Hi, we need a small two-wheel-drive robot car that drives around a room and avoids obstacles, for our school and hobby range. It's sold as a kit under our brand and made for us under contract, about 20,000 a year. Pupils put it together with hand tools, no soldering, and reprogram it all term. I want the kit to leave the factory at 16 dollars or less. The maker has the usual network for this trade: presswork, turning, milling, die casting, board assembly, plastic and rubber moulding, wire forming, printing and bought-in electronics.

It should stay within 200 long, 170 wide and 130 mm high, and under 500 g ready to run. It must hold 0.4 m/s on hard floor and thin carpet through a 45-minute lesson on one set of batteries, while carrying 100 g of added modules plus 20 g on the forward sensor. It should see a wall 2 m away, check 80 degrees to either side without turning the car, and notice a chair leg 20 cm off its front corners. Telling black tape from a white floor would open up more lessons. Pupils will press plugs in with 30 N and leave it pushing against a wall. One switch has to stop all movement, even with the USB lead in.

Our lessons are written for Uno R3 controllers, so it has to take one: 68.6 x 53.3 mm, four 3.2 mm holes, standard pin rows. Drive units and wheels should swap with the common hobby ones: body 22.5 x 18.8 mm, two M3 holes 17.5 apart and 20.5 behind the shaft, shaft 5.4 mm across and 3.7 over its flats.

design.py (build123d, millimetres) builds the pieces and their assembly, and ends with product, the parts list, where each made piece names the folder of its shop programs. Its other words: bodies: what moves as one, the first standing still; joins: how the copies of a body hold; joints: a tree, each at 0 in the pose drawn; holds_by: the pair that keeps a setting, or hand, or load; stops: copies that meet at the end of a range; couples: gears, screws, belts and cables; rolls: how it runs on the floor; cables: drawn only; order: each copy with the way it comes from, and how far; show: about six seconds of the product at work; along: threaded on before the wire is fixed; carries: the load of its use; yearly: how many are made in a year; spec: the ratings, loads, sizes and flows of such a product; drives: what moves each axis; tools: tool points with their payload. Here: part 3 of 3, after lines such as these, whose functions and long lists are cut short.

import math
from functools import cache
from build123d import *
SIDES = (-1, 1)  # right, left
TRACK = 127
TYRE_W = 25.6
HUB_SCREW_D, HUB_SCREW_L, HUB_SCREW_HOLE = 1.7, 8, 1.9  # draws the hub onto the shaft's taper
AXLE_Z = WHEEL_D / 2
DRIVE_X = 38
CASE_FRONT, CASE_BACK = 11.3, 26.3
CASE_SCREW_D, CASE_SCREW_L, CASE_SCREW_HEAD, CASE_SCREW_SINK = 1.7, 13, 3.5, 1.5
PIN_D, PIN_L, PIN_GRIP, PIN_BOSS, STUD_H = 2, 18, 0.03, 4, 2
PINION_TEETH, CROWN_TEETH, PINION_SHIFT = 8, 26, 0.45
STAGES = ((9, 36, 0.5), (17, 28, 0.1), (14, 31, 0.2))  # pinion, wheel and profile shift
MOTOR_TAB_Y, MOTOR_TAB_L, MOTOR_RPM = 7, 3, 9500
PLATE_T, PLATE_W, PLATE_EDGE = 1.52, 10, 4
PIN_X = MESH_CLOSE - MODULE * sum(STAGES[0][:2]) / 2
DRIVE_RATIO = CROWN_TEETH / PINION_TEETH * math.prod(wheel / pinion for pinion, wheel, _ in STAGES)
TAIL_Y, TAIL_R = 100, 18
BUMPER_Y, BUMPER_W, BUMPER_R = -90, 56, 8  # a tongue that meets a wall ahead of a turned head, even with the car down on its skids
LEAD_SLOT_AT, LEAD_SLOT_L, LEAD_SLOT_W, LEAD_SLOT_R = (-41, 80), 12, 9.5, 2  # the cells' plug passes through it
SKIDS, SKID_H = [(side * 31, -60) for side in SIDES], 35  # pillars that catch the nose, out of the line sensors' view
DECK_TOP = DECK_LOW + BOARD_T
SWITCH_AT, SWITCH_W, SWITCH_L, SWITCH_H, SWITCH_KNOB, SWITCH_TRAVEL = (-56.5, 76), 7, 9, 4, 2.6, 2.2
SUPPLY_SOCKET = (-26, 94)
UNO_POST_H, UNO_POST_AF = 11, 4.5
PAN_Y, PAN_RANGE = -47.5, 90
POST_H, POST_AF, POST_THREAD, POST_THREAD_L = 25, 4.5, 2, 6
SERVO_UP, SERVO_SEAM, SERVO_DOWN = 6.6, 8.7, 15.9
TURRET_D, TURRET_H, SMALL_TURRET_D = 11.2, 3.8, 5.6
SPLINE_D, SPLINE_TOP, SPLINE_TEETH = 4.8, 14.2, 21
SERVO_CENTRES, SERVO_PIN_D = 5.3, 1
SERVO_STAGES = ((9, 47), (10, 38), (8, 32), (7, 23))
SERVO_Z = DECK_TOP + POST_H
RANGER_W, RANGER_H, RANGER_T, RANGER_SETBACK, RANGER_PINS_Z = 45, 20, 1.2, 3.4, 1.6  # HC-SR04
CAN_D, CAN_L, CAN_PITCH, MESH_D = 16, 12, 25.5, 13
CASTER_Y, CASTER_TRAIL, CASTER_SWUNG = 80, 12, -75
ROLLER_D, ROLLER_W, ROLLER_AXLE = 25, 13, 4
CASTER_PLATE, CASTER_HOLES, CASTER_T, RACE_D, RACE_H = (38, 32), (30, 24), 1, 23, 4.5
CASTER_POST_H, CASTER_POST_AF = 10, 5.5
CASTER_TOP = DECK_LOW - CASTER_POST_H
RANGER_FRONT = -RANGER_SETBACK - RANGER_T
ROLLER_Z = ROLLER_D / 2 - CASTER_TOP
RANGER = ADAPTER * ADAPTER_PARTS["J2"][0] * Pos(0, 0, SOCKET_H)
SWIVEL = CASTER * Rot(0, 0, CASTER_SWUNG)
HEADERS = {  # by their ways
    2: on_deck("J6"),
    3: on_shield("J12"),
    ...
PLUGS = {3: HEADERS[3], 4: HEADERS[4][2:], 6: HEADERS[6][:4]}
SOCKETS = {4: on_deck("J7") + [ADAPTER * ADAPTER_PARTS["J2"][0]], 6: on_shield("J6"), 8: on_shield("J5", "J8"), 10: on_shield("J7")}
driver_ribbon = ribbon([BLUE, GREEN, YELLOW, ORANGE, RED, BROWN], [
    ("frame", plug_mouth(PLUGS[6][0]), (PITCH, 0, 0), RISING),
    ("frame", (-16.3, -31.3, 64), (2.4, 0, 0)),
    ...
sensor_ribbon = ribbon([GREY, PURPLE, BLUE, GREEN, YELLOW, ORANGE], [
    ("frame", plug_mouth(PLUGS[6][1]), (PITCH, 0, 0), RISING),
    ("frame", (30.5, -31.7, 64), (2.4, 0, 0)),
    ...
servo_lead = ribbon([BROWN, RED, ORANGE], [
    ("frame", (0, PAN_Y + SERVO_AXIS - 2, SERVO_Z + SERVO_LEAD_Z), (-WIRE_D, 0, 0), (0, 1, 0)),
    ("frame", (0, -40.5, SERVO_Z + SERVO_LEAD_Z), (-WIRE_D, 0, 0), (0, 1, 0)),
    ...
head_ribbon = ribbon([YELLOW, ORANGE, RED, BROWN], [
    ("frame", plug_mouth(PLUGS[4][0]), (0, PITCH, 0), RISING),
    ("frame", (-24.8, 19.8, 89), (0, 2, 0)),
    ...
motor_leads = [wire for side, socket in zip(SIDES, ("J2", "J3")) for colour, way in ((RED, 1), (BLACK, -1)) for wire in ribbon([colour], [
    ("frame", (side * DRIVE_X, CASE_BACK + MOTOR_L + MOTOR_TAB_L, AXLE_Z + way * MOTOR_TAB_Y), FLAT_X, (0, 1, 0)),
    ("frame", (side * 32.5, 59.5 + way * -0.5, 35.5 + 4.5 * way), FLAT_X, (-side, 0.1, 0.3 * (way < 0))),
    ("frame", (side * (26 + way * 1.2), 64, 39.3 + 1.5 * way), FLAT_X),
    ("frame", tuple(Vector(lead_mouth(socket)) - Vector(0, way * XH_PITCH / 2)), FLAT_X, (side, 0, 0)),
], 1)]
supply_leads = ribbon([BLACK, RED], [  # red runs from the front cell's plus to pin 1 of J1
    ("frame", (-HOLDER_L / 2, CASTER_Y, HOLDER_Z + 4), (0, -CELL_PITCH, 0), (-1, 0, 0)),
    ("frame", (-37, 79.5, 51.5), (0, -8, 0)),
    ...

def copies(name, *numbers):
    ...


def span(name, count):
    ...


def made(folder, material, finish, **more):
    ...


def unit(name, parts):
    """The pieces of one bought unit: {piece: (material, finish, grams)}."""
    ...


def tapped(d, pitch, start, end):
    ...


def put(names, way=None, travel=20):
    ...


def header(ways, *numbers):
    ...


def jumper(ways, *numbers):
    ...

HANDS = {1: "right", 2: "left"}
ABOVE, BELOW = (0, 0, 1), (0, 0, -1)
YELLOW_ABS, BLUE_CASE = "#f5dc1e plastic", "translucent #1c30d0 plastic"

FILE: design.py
RANGER_FACE = (RANGER * Pos(0, RANGER_FRONT - CAN_L, RANGER_H / 2)).position
ROLLER_TURN = round(math.degrees(200 / (ROLLER_D / 2)))
SERVO_GEARS = ["Servo rotor-1", "Servo first gear-1", "Servo second gear-1", "Servo third gear-1", "Servo output-1"]
SERVO_SHAFTS = ["pan rotor", "pan first gear", "pan second gear", "pan third gear", "pan"]
SERVO_UNIT = ["Servo base-1", "Servo case-1", "Servo cap-1", *span("Servo tie", 4), "Servo board-1", "Servo potentiometer-1", "Servo pin-1", "Servo motor-1", *SERVO_GEARS]
RANGER_UNIT = ["Rangefinder board-1", "Rangefinder metalwork-1", "Rangefinder chips-1", *span("Transducer", 2), *span("Transducer mesh", 2)]
DRIVE_GEARS = [("rotor", "Pinion"), ("crown gear", "Crown gear"), ("second gear", "Second gear"), ("third gear", "Third gear"), ("wheel", "Output shaft")]
DRIVE_STEPS = [(PINION_TEETH, CROWN_TEETH), *(stage[:2] for stage in STAGES)]
SOLDERED = {
    "Deck-1": [*span("Green lamp", 4), "Red lamp-1", *span("Infrared emitter", 2), *span("Infrared receiver", 2), *span("Line sensor", 2), *span("Trimmer frame", 4), "Driver socket-1", "Power switch-1",
               "Supply socket-1", *span("Lead socket", 2), "Header pins 2-1", *span("Header pins 4", 2), *span("Header pins 6", 2), "Socket 4-1"],
    "Shield-1": ["Red lamp-2", "Blue lamp-1", *span("Button body", 2), "Header pins 3-1", "Header pins 4-3", *copies("Header pins 6", 3, 4, 5), *span("Header pins 8", 2), "Header pins 10-1",
                 "Socket 6-1", *span("Socket 8", 2), "Socket 10-1"],
    "Adapter-1": ["Header pins 4-4", "Socket 4-2"],
    "Controller board-1": ["Controller sockets-1", "Controller metalwork-1"],
}
PLUGGED = [("Plug 3-1", "Header pins 3-1"), ("Plug 4-1", "Header pins 4-3"), ("Plug 4-2", "Header pins 4-4"), *zip(span("Plug 6", 4), span("Header pins 6", 4)), *zip(span("Lead plug", 2), span("Lead socket", 2)),
           ("Supply plug-1", "Supply socket-1"), ("Rangefinder metalwork-1", "Socket 4-2"), *[(pins, "Controller sockets-1") for pins in ("Header pins 6-5", *span("Header pins 8", 2), "Header pins 10-1")]]

pieces = {
    "Deck": made("deck", "FR4", "black"),
    "Shield": made("shield", "FR4", "#28486c plastic"),
    "Adapter": made("adapter", "FR4", "#b8d0b0 plastic"),
    "Rim": made("rim", "ABS", YELLOW_ABS),
    "Tyre": made("tyre", "rubber NR", "#2c2e36 rubber"),
    "Outer case": made("outer_case", "ABS", YELLOW_ABS),
    "Inner case": made("inner_case", "ABS", YELLOW_ABS),
    "Strap": made("strap", "TPU", "clear", flexible=True),
    "Pinion": made("pinion", "PA6", "white plastic"),
    "Crown gear": made("crown_gear", "acetal (POM)", "white plastic"),
    "Second gear": made("second_gear", "PA6", "white plastic"),
    "Third gear": made("third_gear", "acetal (POM)", "white plastic"),
    "Output shaft": made("output_shaft", "acetal (POM)", "white plastic"),
    "Motor plate": made("motor_plate", "steel DC01", "blackened steel"),
    "Servo post": made("servo_post", "brass C360", "brass", threads=[tapped(POST_THREAD, 0.4, 0, POST_THREAD_L), tapped(POST_THREAD, 0.4, POST_H, POST_H - POST_THREAD_L)]),
    "Gear pin": {"bought": f"ISO2338 {PIN_D}x{PIN_L}"},
    "Case screw": {"bought": f"TAPPING {CASE_SCREW_D}x{CASE_SCREW_L}"},
    "Hub screw": {"bought": f"TAPPING {HUB_SCREW_D}x{HUB_SCREW_L}"},
    "Adapter screw": {"bought": f"TAPPING {CASE_SCREW_D}x5"},
    "Motor bolt": {"bought": "ISO7380 M3x30"},  # ordered with a thread-locking patch
    "Motor nut": {"bought": "ISO4032 M3"},
    "Holder nut": {"bought": "ISO10511 M3"},
    "Holder screw": {"bought": "ISO10642 M3x12"},
    "Caster screw": {"bought": "ISO7045 M3x6"},
    "Skid screw": {"bought": "ISO7045 M3x6"},
    "Skid foot": {"bought": "ISO7045 M3x6", "material": "nylon", "finish": "white plastic"},  # its rounded head slides on the floor
    "Controller screw": {"bought": "ISO7380 M2.5x6", "finish": "zinc steel"},  # its low head clears the gearboxes under the deck
    "Post screw": {"bought": "ISO7045 M2x6"},
    "Horn screw": {"bought": "ISO7045 M2x6"},
    **unit("brass pillar, tapped M3 through, 10 long, 5.5 across flats", {"Caster post": ("brass", "brass", 1.7)}),
    **unit("nylon pillar, tapped M3 at both ends, 35 long, 5.5 across flats", {"Skid post": ("nylon", "white plastic", 0.9)}),
    **unit("brass pillar, tapped M2.5 through, 11 long, 4.5 across flats", {"Controller post": ("brass", "brass", 1.3)}),
    **unit(f"small brushed DC motor 130, 6 V, {MOTOR_RPM} rpm, 1 A stalled, knurled shaft", {"Motor can": ("steel", "zinc steel", 10.5), "Motor cap": ("nylon", "black plastic", 1), "Motor rotor": ("steel", "copper", 5.5)}),
    **unit("hobby servo SG90, 9 g, 5 V, 0.7 A stalled, 0.15 N m, spur gearbox 1:261", {
        "Servo base": ("pc", BLUE_CASE, 0.7), "Servo case": ("pc", BLUE_CASE, 0.8), "Servo cap": ("pc", BLUE_CASE, 1.1), "Servo tie": ("steel", "steel", 0.1), "Servo pin": ("steel", "steel", 0.07),
        "Servo board": ("FR4", "green plastic", 0.4), "Servo potentiometer": ("pbt", "black plastic", 0.6), "Servo motor": ("steel", "zinc steel", 2.9), "Servo rotor": ("steel", "copper", 1.3),
        "Servo first gear": ("pom", "white plastic", 0.08), "Servo second gear": ("pom", "white plastic", 0.08), "Servo third gear": ("pom", "white plastic", 0.12), "Servo output": ("pom", "white plastic", 0.4)}),
    **unit("servo horn, two arms, 21 teeth", {"Horn": ("nylon", "white plastic", 0.2)}),
    **unit("polycarbonate pad, self-adhesive, 10 x 2.5 x 0.6", {"Servo pad": ("pc", "black plastic", 0.02)}),
    **unit("ultrasonic rangefinder module HC-SR04, 5 V 15 mA", {
        "Rangefinder board": ("FR4", "#1c4484 plastic", 2.4), "Rangefinder metalwork": ("steel", "nickel", 0.8), "Rangefinder chips": ("epoxy", "black plastic", 0.6),
        "Transducer": ("aluminium", "aluminium", 2.2), "Transducer mesh": ("steel", "black paint", 0.1)}),
    **unit("controller board Uno R3, ATmega328P, 5 V 50 mA", {"Controller board": ("FR4", "#3c7468 plastic", 12), "Controller sockets": ("pbt", "black plastic", 7.5), "Controller metalwork": ("steel", "nickel", 5.5)}),
    **unit("solderless breadboard, 170 points, self-adhesive", {"Breadboard": ("abs", "#f6f4e8 plastic", 13)}),
    **unit("swivel castor, top plate 38 x 32, 25 x 13 nylon, 10 kg", {"Caster plate": ("steel", "zinc steel", 13), "Caster fork": ("steel", "zinc steel", 12), "Caster roller": ("nylon", "white plastic", 6)}),
    **unit("battery holder 2 x AA, 58 x 32 x 15, leads", {"Holder tray": ("pp", "black plastic", 6), "Holder contacts": ("spring steel", "nickel", 1)}),
    **unit("nylon spacer for M3, 6 across, 3 long", {"Holder spacer": ("nylon", "white plastic", 0.07)}),
    **unit("lithium-ion cell 14500, 3.7 V 0.8 Ah, with protection circuit and PTC thermistor", {"Cell": ("steel", "#303848 plastic", 20)}),
    **unit("LED 3 mm green, 2 V 20 mA", {"Green lamp": ("epoxy", "translucent #40c868 plastic", 0.1)}),
    **unit("LED 3 mm red, 2 V 20 mA", {"Red lamp": ("epoxy", "translucent #f03838 plastic", 0.1)}),
    **unit("LED 3 mm blue, 3 V 20 mA", {"Blue lamp": ("epoxy", "translucent #70b0e0 plastic", 0.1)}),
    **unit("infrared LED 5 mm, 940 nm, 1.3 V 50 mA", {"Infrared emitter": ("epoxy", "clear", 0.3)}),
    **unit("infrared phototransistor 5 mm, black", {"Infrared receiver": ("epoxy", "black plastic", 0.3)}),
    **unit("reflective infrared sensor ITR9909", {"Line sensor": ("pc", "#30343c plastic", 0.3)}),
    **unit("trimmer RM-065, 10 k", {"Trimmer body": ("pbt", "black plastic", 0.15), "Trimmer frame": ("steel", "nickel", 0.15), "Trimmer knob": ("pom", "#f8b428 plastic", 0.05)}),
    **unit("dual H-bridge L293NE, 1 A steady, 2 A peak, thermal shutdown, in a DIP-16 socket", {"Driver socket": ("pbt", "black plastic", 0.9), "Driver chip": ("epoxy", "#282a30 plastic", 0.9), "Driver legs": ("copper", "nickel", 0.2)}),
    **unit("PCB slide switch, two poles, 12 V 3 A", {"Power switch": ("steel", "dark grey paint", 0.8), "Switch slider": ("pom", "light grey plastic", 0.1)}),
    **unit("tact switch 6 x 6 x 5", {"Button body": ("pa6", "light grey plastic", 0.2), "Button plunger": ("pa6", "white plastic", 0.02)}),
    **unit("JST XH socket, 2 ways, side entry, 3 A", {"Lead socket": ("nylon", "white plastic", 0.3)}),
    **unit("JST XH plug, 2 ways, 3 A", {"Lead plug": ("nylon", "white plastic", 0.3)}),
    **unit("JST XH socket, 3 ways, side entry, 3 A", {"Supply socket": ("nylon", "white plastic", 0.4)}),
    **unit("JST XH plug, 3 ways, 3 A", {"Supply plug": ("nylon", "white plastic", 0.4)}),
}
for n in HEADERS:
    pieces |= unit(f"break-away pin strip, {n} ways at 2.54, 3 A", {f"Header bar {n}": ("pbt", "black plastic", n / 50), f"Header pins {n}": ("brass", "nickel", n / 25)})
for n in SOCKETS:
    pieces |= unit(f"socket strip, {n} ways at 2.54, 8.5 high, 3 A", {f"Socket {n}": ("pbt", "black plastic", n / 20)})
for n in PLUGS:
    pieces |= unit(f"jumper plug 1x{n}, 2.54 mm pitch, 3 A", {f"Plug {n}": ("pbt", "#1e2028 plastic", n / 16), f"Plug contacts {n}": ("phosphor bronze", "nickel", n / 200)})
pieces["Caster post"]["threads"] = [tapped(3, 0.5, 0, CASTER_POST_H)]
pieces["Skid post"]["threads"] = [tapped(3, 0.5, 0, 10), tapped(3, 0.5, SKID_H, SKID_H - 10)]
pieces["Controller post"]["threads"] = [tapped(2.5, 0.45, 0, UNO_POST_H)]
pieces["Servo output"]["threads"] = [tapped(2, 0.4, SPLINE_TOP, SPLINE_TOP - 5)]
pieces["Holder contacts"]["flexible"] = True


def drive_joints(k, side):
    pin = [side * DRIVE_X, -PIN_X, AXLE_Z]
    axes = {"wheel": [side * DRIVE_X, 0, AXLE_Z], "third gear": pin, "second gear": [side * DRIVE_X, 0, AXLE_Z], "crown gear": pin, "rotor": [side * DRIVE_X, CASE_BACK, AXLE_Z]}
    return [{"name": f"{HANDS[k]} {name}", "type": "hinge", "on": "frame", "moves": f"{HANDS[k]} {name}", "at": at, "axis": [0, -side, 0] if name == "rotor" else [1, 0, 0]} for name, at in axes.items()]


def drive_steps(k, side):
    out = (side, 0, 0)
    return [
        {"group": f"{HANDS[k]} motor", "steps": [put([f"Motor can-{k}", f"Motor cap-{k}", f"Motor rotor-{k}"]), put([f"Pinion-{k}"], (0, -1, 0), 8)]},
        {"group": f"{HANDS[k]} gearmotor", "steps": [
            put([f"Inner case-{k}"]), put([f"Gear pin-{k}"], out), put([f"Crown gear-{k}"], out), put([f"Second gear-{k}"], out), put([f"@{HANDS[k]} motor"], out), put([f"Third gear-{k}"], out),
            put([f"Output shaft-{k}"], out, 32), put([f"Outer case-{k}"], out), put(copies("Case screw", 2 * k - 1, 2 * k), out), put([f"Strap-{k}"], (0, 1, 0), 30)]},
        put([f"@{HANDS[k]} gearmotor"], BELOW, 30),
        *[{"put": [plate], "path": [[way * PLATE_T / 4, 0, 0], [0, 0, 30]]} for plate, way in zip(copies("Motor plate", 2 * k - 1, 2 * k), SIDES)],
        put(copies("Motor bolt", 2 * k - 1, 2 * k), out, 32),
        {"put": copies("Motor nut", 2 * k - 1, 2 * k), "path": [[-side * 8.5, 0, 0], [0, 0, -25]]},
    ]


# Supply rails
#   7.4 V: two 14500 cells > supply leads > J1 > 2 A resettable fuse > power switch, the only stop, which cuts all three drives. 0.5 A at work, 2.3 A for a moment with all three motors stalled.
#     A diode behind the switch trips the fuse if the cells go in the wrong way round.
#   5 V: AP63205 step-down converter on the deck, 2 A > driver logic, comparator, infrared pairs (0.2 A); by the sensor ribbon > shield > servo (0.7 A).
#   4.7 V: 5 V > Schottky diode on the shield > controller (0.05 A) and rangefinder (0.015 A). USB feeds only this rail: the diode keeps it from servo, converter and driver,
#     and lies below the port's 4.75 V, so the converter doesn't feed the port either.
# Loads and inputs
#   Right and left motor, 6 ohm, 0.16 N m/A at the wheel above 0.15 A: L293 outputs with freewheeling diodes > a 0.3 A resettable fuse each > J2, J3 > motor leads.
#     Rated torque takes 0.28 A. A start or stall takes (7.4 - 2.4 in the driver) / 7.1 ohm = 0.7 A, or 0.83 A on full cells, of the driver's 1 A; a jammed wheel trips its fuse, at 0.6 A, within seconds.
#     The controller ramps each wheel between rest and full speed in 0.5 s (0.14 g; the car tips at 0.59 g, or 0.18 g with its payload). Unramped, a reversal takes 1.5 A of the driver's 2 A peak.
#     Enables and directions: D5, D7, D8, D9, D11, D6 > driver ribbon > J4.
#   Servo: D10 > shield J12 > servo lead. Its potentiometer and motor hang on its own board.
#   Rangefinder: A4 and A5 > shield J11 > head ribbon > adapter J1 > J2.
#   Corner pairs and line sensors: LM339 with hysteresis > green lamps and J5 > sensor ribbon > shield J9 > A0 to A3. At their height the line sensors tell only white from matt black, indoors.
#   Each signal of the jumper plugs passes 1 k on the shield, so a plug that is turned round or swapped puts 5 mA at most on a controller's pin.
product = {
    "name": "Two-wheel obstacle-avoiding robot car",
    "yearly": 20000,
    "pieces": pieces,
    "bodies": {
        "frame": ["Deck-1"],  # with the trimmers' knobs and the buttons' plungers, which move in their bought units
        **{f"{hand} {name}": [f"{piece}-{k}"] + {"wheel": [f"Rim-{k}", f"Tyre-{k}", f"Hub screw-{k}"], "rotor": [f"Motor rotor-{k}"]}.get(name, []) for k, hand in HANDS.items() for name, piece in DRIVE_GEARS},
        "head": ["Servo output-1", "Horn-1", "Horn screw-1", "Adapter-1", *span("Adapter screw", 2), "Socket 4-2", *header(4, 4), *jumper(4, 2), *RANGER_UNIT],
        **{name: [gear] for name, gear in zip(SERVO_SHAFTS[:4], SERVO_GEARS)},
        "caster fork": ["Caster fork-1"],
        "caster roller": ["Caster roller-1"],
        "slider": ["Switch slider-1"],
    },
    "joins": [
        *[[part, board, "solder"] for board, parts in SOLDERED.items() for part in parts],
        *[[*pair, "press"] for pair in PLUGGED],  # plugs hold by their contact springs and come off by hand
        *[[*header(ways, k + 1), "press"] for ways, places in HEADERS.items() for k in range(len(places))],
        *[[f"{a}-{k}", f"{b}-{k}", "press"] for k in HANDS for a, b in (("Pinion", "Motor rotor"), ("Rim", "Output shaft"))],
        *[[f"Gear pin-{k}", f"Inner case-{k}", "press"] for k in HANDS],  # only a light grip for assembly: the blind seats of both halves trap it
        *[[f"Tyre-{k}", f"Rim-{k}", "snap"] for k in HANDS],  # stretched over the lips, and driven by the friction of its beads
        *[[f"Strap-{k}", f"{half} case-{k}", "snap"] for k in HANDS for half in ("Outer", "Inner")],
        *[[cell, "Holder tray-1", "snap"] for cell in span("Cell", 2)],
        ["Breadboard-1", "Shield-1", "glue"],
        ["Servo pad-1", "Socket 4-1", "glue"],
    ],
    "joints": [
        *[joint for k, side in zip(HANDS, SIDES) for joint in drive_joints(k, side)],
        {"name": "pan", "type": "hinge", "on": "frame", "moves": "head", "at": [0, PAN_Y, SERVO_Z + SERVO_UP + TURRET_H], "axis": [0, 0, 1], "range": [-PAN_RANGE, PAN_RANGE]},
        *[{"name": name, "type": "hinge", "on": "frame", "moves": name, "at": [0, PAN_Y - steps * SERVO_CENTRES, SERVO_Z + 2], "axis": [0, 0, 1]} for name, steps in zip(SERVO_SHAFTS, (2, 1, 0, 1))],
        {"name": "caster swivel", "type": "hinge", "on": "frame", "moves": "caster fork", "at": [0, CASTER_Y, CASTER_TOP - RACE_H], "axis": [0, 0, 1]},
        {"name": "caster roll", "type": "hinge", "on": "caster fork", "moves": "caster roller", "at": list((SWIVEL * Pos(0, CASTER_TRAIL, ROLLER_Z)).position), "axis": list(Vector(1, 0, 0).rotate(Axis.Z, CASTER_SWUNG))},
        {"name": "power", "type": "slide", "on": "frame", "moves": "slider", "at": [*SWITCH_AT, DECK_TOP + SWITCH_H], "axis": [0, 1, 0], "range": [0, SWITCH_TRAVEL], "holds_by": ["Switch slider-1", "Power switch-1"]},
    ],
    "stops": [{"joint": "power", "at": at, "between": ["Switch slider-1", "Power switch-1"]} for at in (0, SWITCH_TRAVEL)],
    "couples": [
        *[{"follows": f"{hand} {DRIVE_GEARS[i][0]}", "drive": f"{hand} {DRIVE_GEARS[i + 1][0]}", "ratio": -DRIVE_STEPS[i][1] / DRIVE_STEPS[i][0], "between": [f"{DRIVE_GEARS[i][1]}-{k}", f"{DRIVE_GEARS[i + 1][1]}-{k}"]} for k, hand in HANDS.items() for i in (3, 2, 1, 0)],
        *[{"follows": SERVO_SHAFTS[i], "drive": SERVO_SHAFTS[i + 1], "ratio": -SERVO_STAGES[i][1] / SERVO_STAGES[i][0], "between": SERVO_GEARS[i:i + 2]} for i in (3, 2, 1, 0)],
    ],
    "drives": [
        *[{"joint": f"{hand} wheel", "by": [f"Motor can-{k}", f"Motor rotor-{k}"], "rated": 0.02, "peak": 0.08, "speed": round(6 * MOTOR_RPM / DRIVE_RATIO)} for k, hand in HANDS.items()],
        {"joint": "pan", "by": ["Servo motor-1", "Servo rotor-1"], "rated": 0.05, "peak": 0.15, "speed": 500},
    ],
    "tools": [{"on": "Rangefinder board-1", "at": list(RANGER_FACE), "payload_kg": 0.02}],
    "rolls": {"along": [0, -1, 0], "wheels": [["right wheel", "Tyre-1"], ["left wheel", "Tyre-2"]]},  # the caster rolls too once it has swung round, and unequal wheel speeds steer
    "cables": driver_ribbon + sensor_ribbon + servo_lead + head_ribbon + motor_leads + supply_leads,
    "order": [
        put(["Deck-1"]),
        put([*span("Green lamp", 4), "Red lamp-1", *span("Infrared emitter", 2), *span("Infrared receiver", 2), "Socket 4-1"], ABOVE),
        put(["Servo pad-1"], ABOVE),
        *[put([f"Trimmer body-{k}", f"Trimmer frame-{k}", f"Trimmer knob-{k}"], ABOVE) for k in range(1, 5)],
        put(["Driver socket-1", "Driver chip-1", "Driver legs-1"], ABOVE),
        put(["Power switch-1", "Switch slider-1"], ABOVE),
        *[put(header(*which), ABOVE) for which in ((2, 1), (4, 1), (4, 2), (6, 1), (6, 2))],
        put([*span("Line sensor", 2), "Supply socket-1", *span("Lead socket", 2)], BELOW),
        put([*span("Controller post", 4), "Servo post-1"], ABOVE),
        put([*span("Controller screw", 4), "Post screw-1"], BELOW),
        put(span("Caster post", 4), BELOW),
        put(span("Caster screw", 4), ABOVE),
        put(span("Skid post", 2), BELOW),
        put(span("Skid screw", 2), ABOVE),
        put(span("Skid foot", 2), BELOW),
        *[step for k, side in zip(HANDS, SIDES) for step in drive_steps(k, side)],
        put(span("Holder spacer", 2), ABOVE),
        put(["Holder tray-1", "Holder contacts-1"], ABOVE),
        put(span("Holder screw", 2), ABOVE, 25),
        put(span("Holder nut", 2), BELOW),
        {"put": ["Supply plug-1"], "path": [[-7.5, 0, 0], [0, LEAD_SLOT_AT[1] - SUPPLY_SOCKET[1], 0], [0, 0, 20]]},  # on the holder's leads, down through the slot
        put(["Lead plug-1"], (1, 0, 0), 7), put(["Lead plug-2"], (-1, 0, 0), 7),
        put(["Caster plate-1", "Caster fork-1", "Caster roller-1"], BELOW),
        put(copies("Caster screw", 5, 6, 7), BELOW, 8),
        {"put": ["Caster screw-8"], "path": [[0, 0, -6.5], [0, 20, 0]]},
        put(["Controller board-1", "Controller sockets-1", "Controller metalwork-1"], ABOVE),
        put(copies("Controller screw", 5, 6, 7, 8), ABOVE),

        {"group": "shield", "steps": [
            put(["Shield-1"]),
            put(["Red lamp-2", "Blue lamp-1", "Socket 6-1", *span("Socket 8", 2), "Socket 10-1"], ABOVE),
            *[put([f"Button body-{k}", f"Button plunger-{k}"], ABOVE) for k in (1, 2)],
            *[put(header(*which), ABOVE) for which in ((3, 1), (4, 3), (6, 3), (6, 4))],
            *[put(header(*which), BELOW) for which in ((6, 5), (8, 1), (8, 2), (10, 1))],
            put(["Breadboard-1"], ABOVE)]},
        put(["@shield"], ABOVE),
        put(SERVO_UNIT, ABOVE, 25),
        put(["Post screw-2"], ABOVE),
        {"group": "adapter", "steps": [put(["Adapter-1"]), put(["Socket 4-2"], ABOVE), put(header(4, 4), ABOVE), put(["Horn-1"], BELOW), put(span("Adapter screw", 2), ABOVE)]},
        put(["@adapter"], ABOVE),
        put(["Horn screw-1"], ABOVE),
        put(RANGER_UNIT, ABOVE),
        *[put(jumper(ways, k + 1), ABOVE) for ways in PLUGS for k in range(len(PLUGS[ways]))],
        *[step for k, side in zip(HANDS, SIDES) for step in (
            {"group": f"{HANDS[k]} wheel", "steps": [put([f"Rim-{k}"]), put([f"Tyre-{k}"], (side, 0, 0), 30)]}, put([f"@{HANDS[k]} wheel"], (side, 0, 0)), put([f"Hub screw-{k}"], (side, 0, 0), 30))],
        put(span("Cell", 2), ABOVE),
    ],
    "show": [
        {"move": {"power": SWITCH_TRAVEL}, "seconds": 0.3},
        {"move": {"roll": 20, "caster swivel": -CASTER_SWUNG}, "seconds": 0.5},
        {"move": {"roll": 220, "caster roll": ROLLER_TURN}, "seconds": 1.3},
        {"move": {"pan": -80}, "seconds": 0.7},
        {"move": {"pan": 80}, "seconds": 1.1},
        {"move": {"pan": 0}, "seconds": 0.6},
        {"move": {"roll": 200, "caster swivel": 180 - CASTER_SWUNG}, "seconds": 0.5},
        {"move": {"roll": 0, "caster roll": 2 * ROLLER_TURN}, "seconds": 1.3},
    ],
    "carries": [{"on": ["Deck-1"], "newtons": 1}],
    "spec": {"grams": 417, "size": [TRACK + TYRE_W, TAIL_Y - BUMPER_Y, RANGER_FACE.Z + RANGER_H / 2], "volts": 7.4,
             "loads": [{"on": "Shield-1", "newtons": 30, "way": [0, 0, -1]}, {"on": "Deck-1", "newtons": 3, "way": [0, 1, 0]}]},  # a hand that seats a plug; both wheels pushing at a wall
}
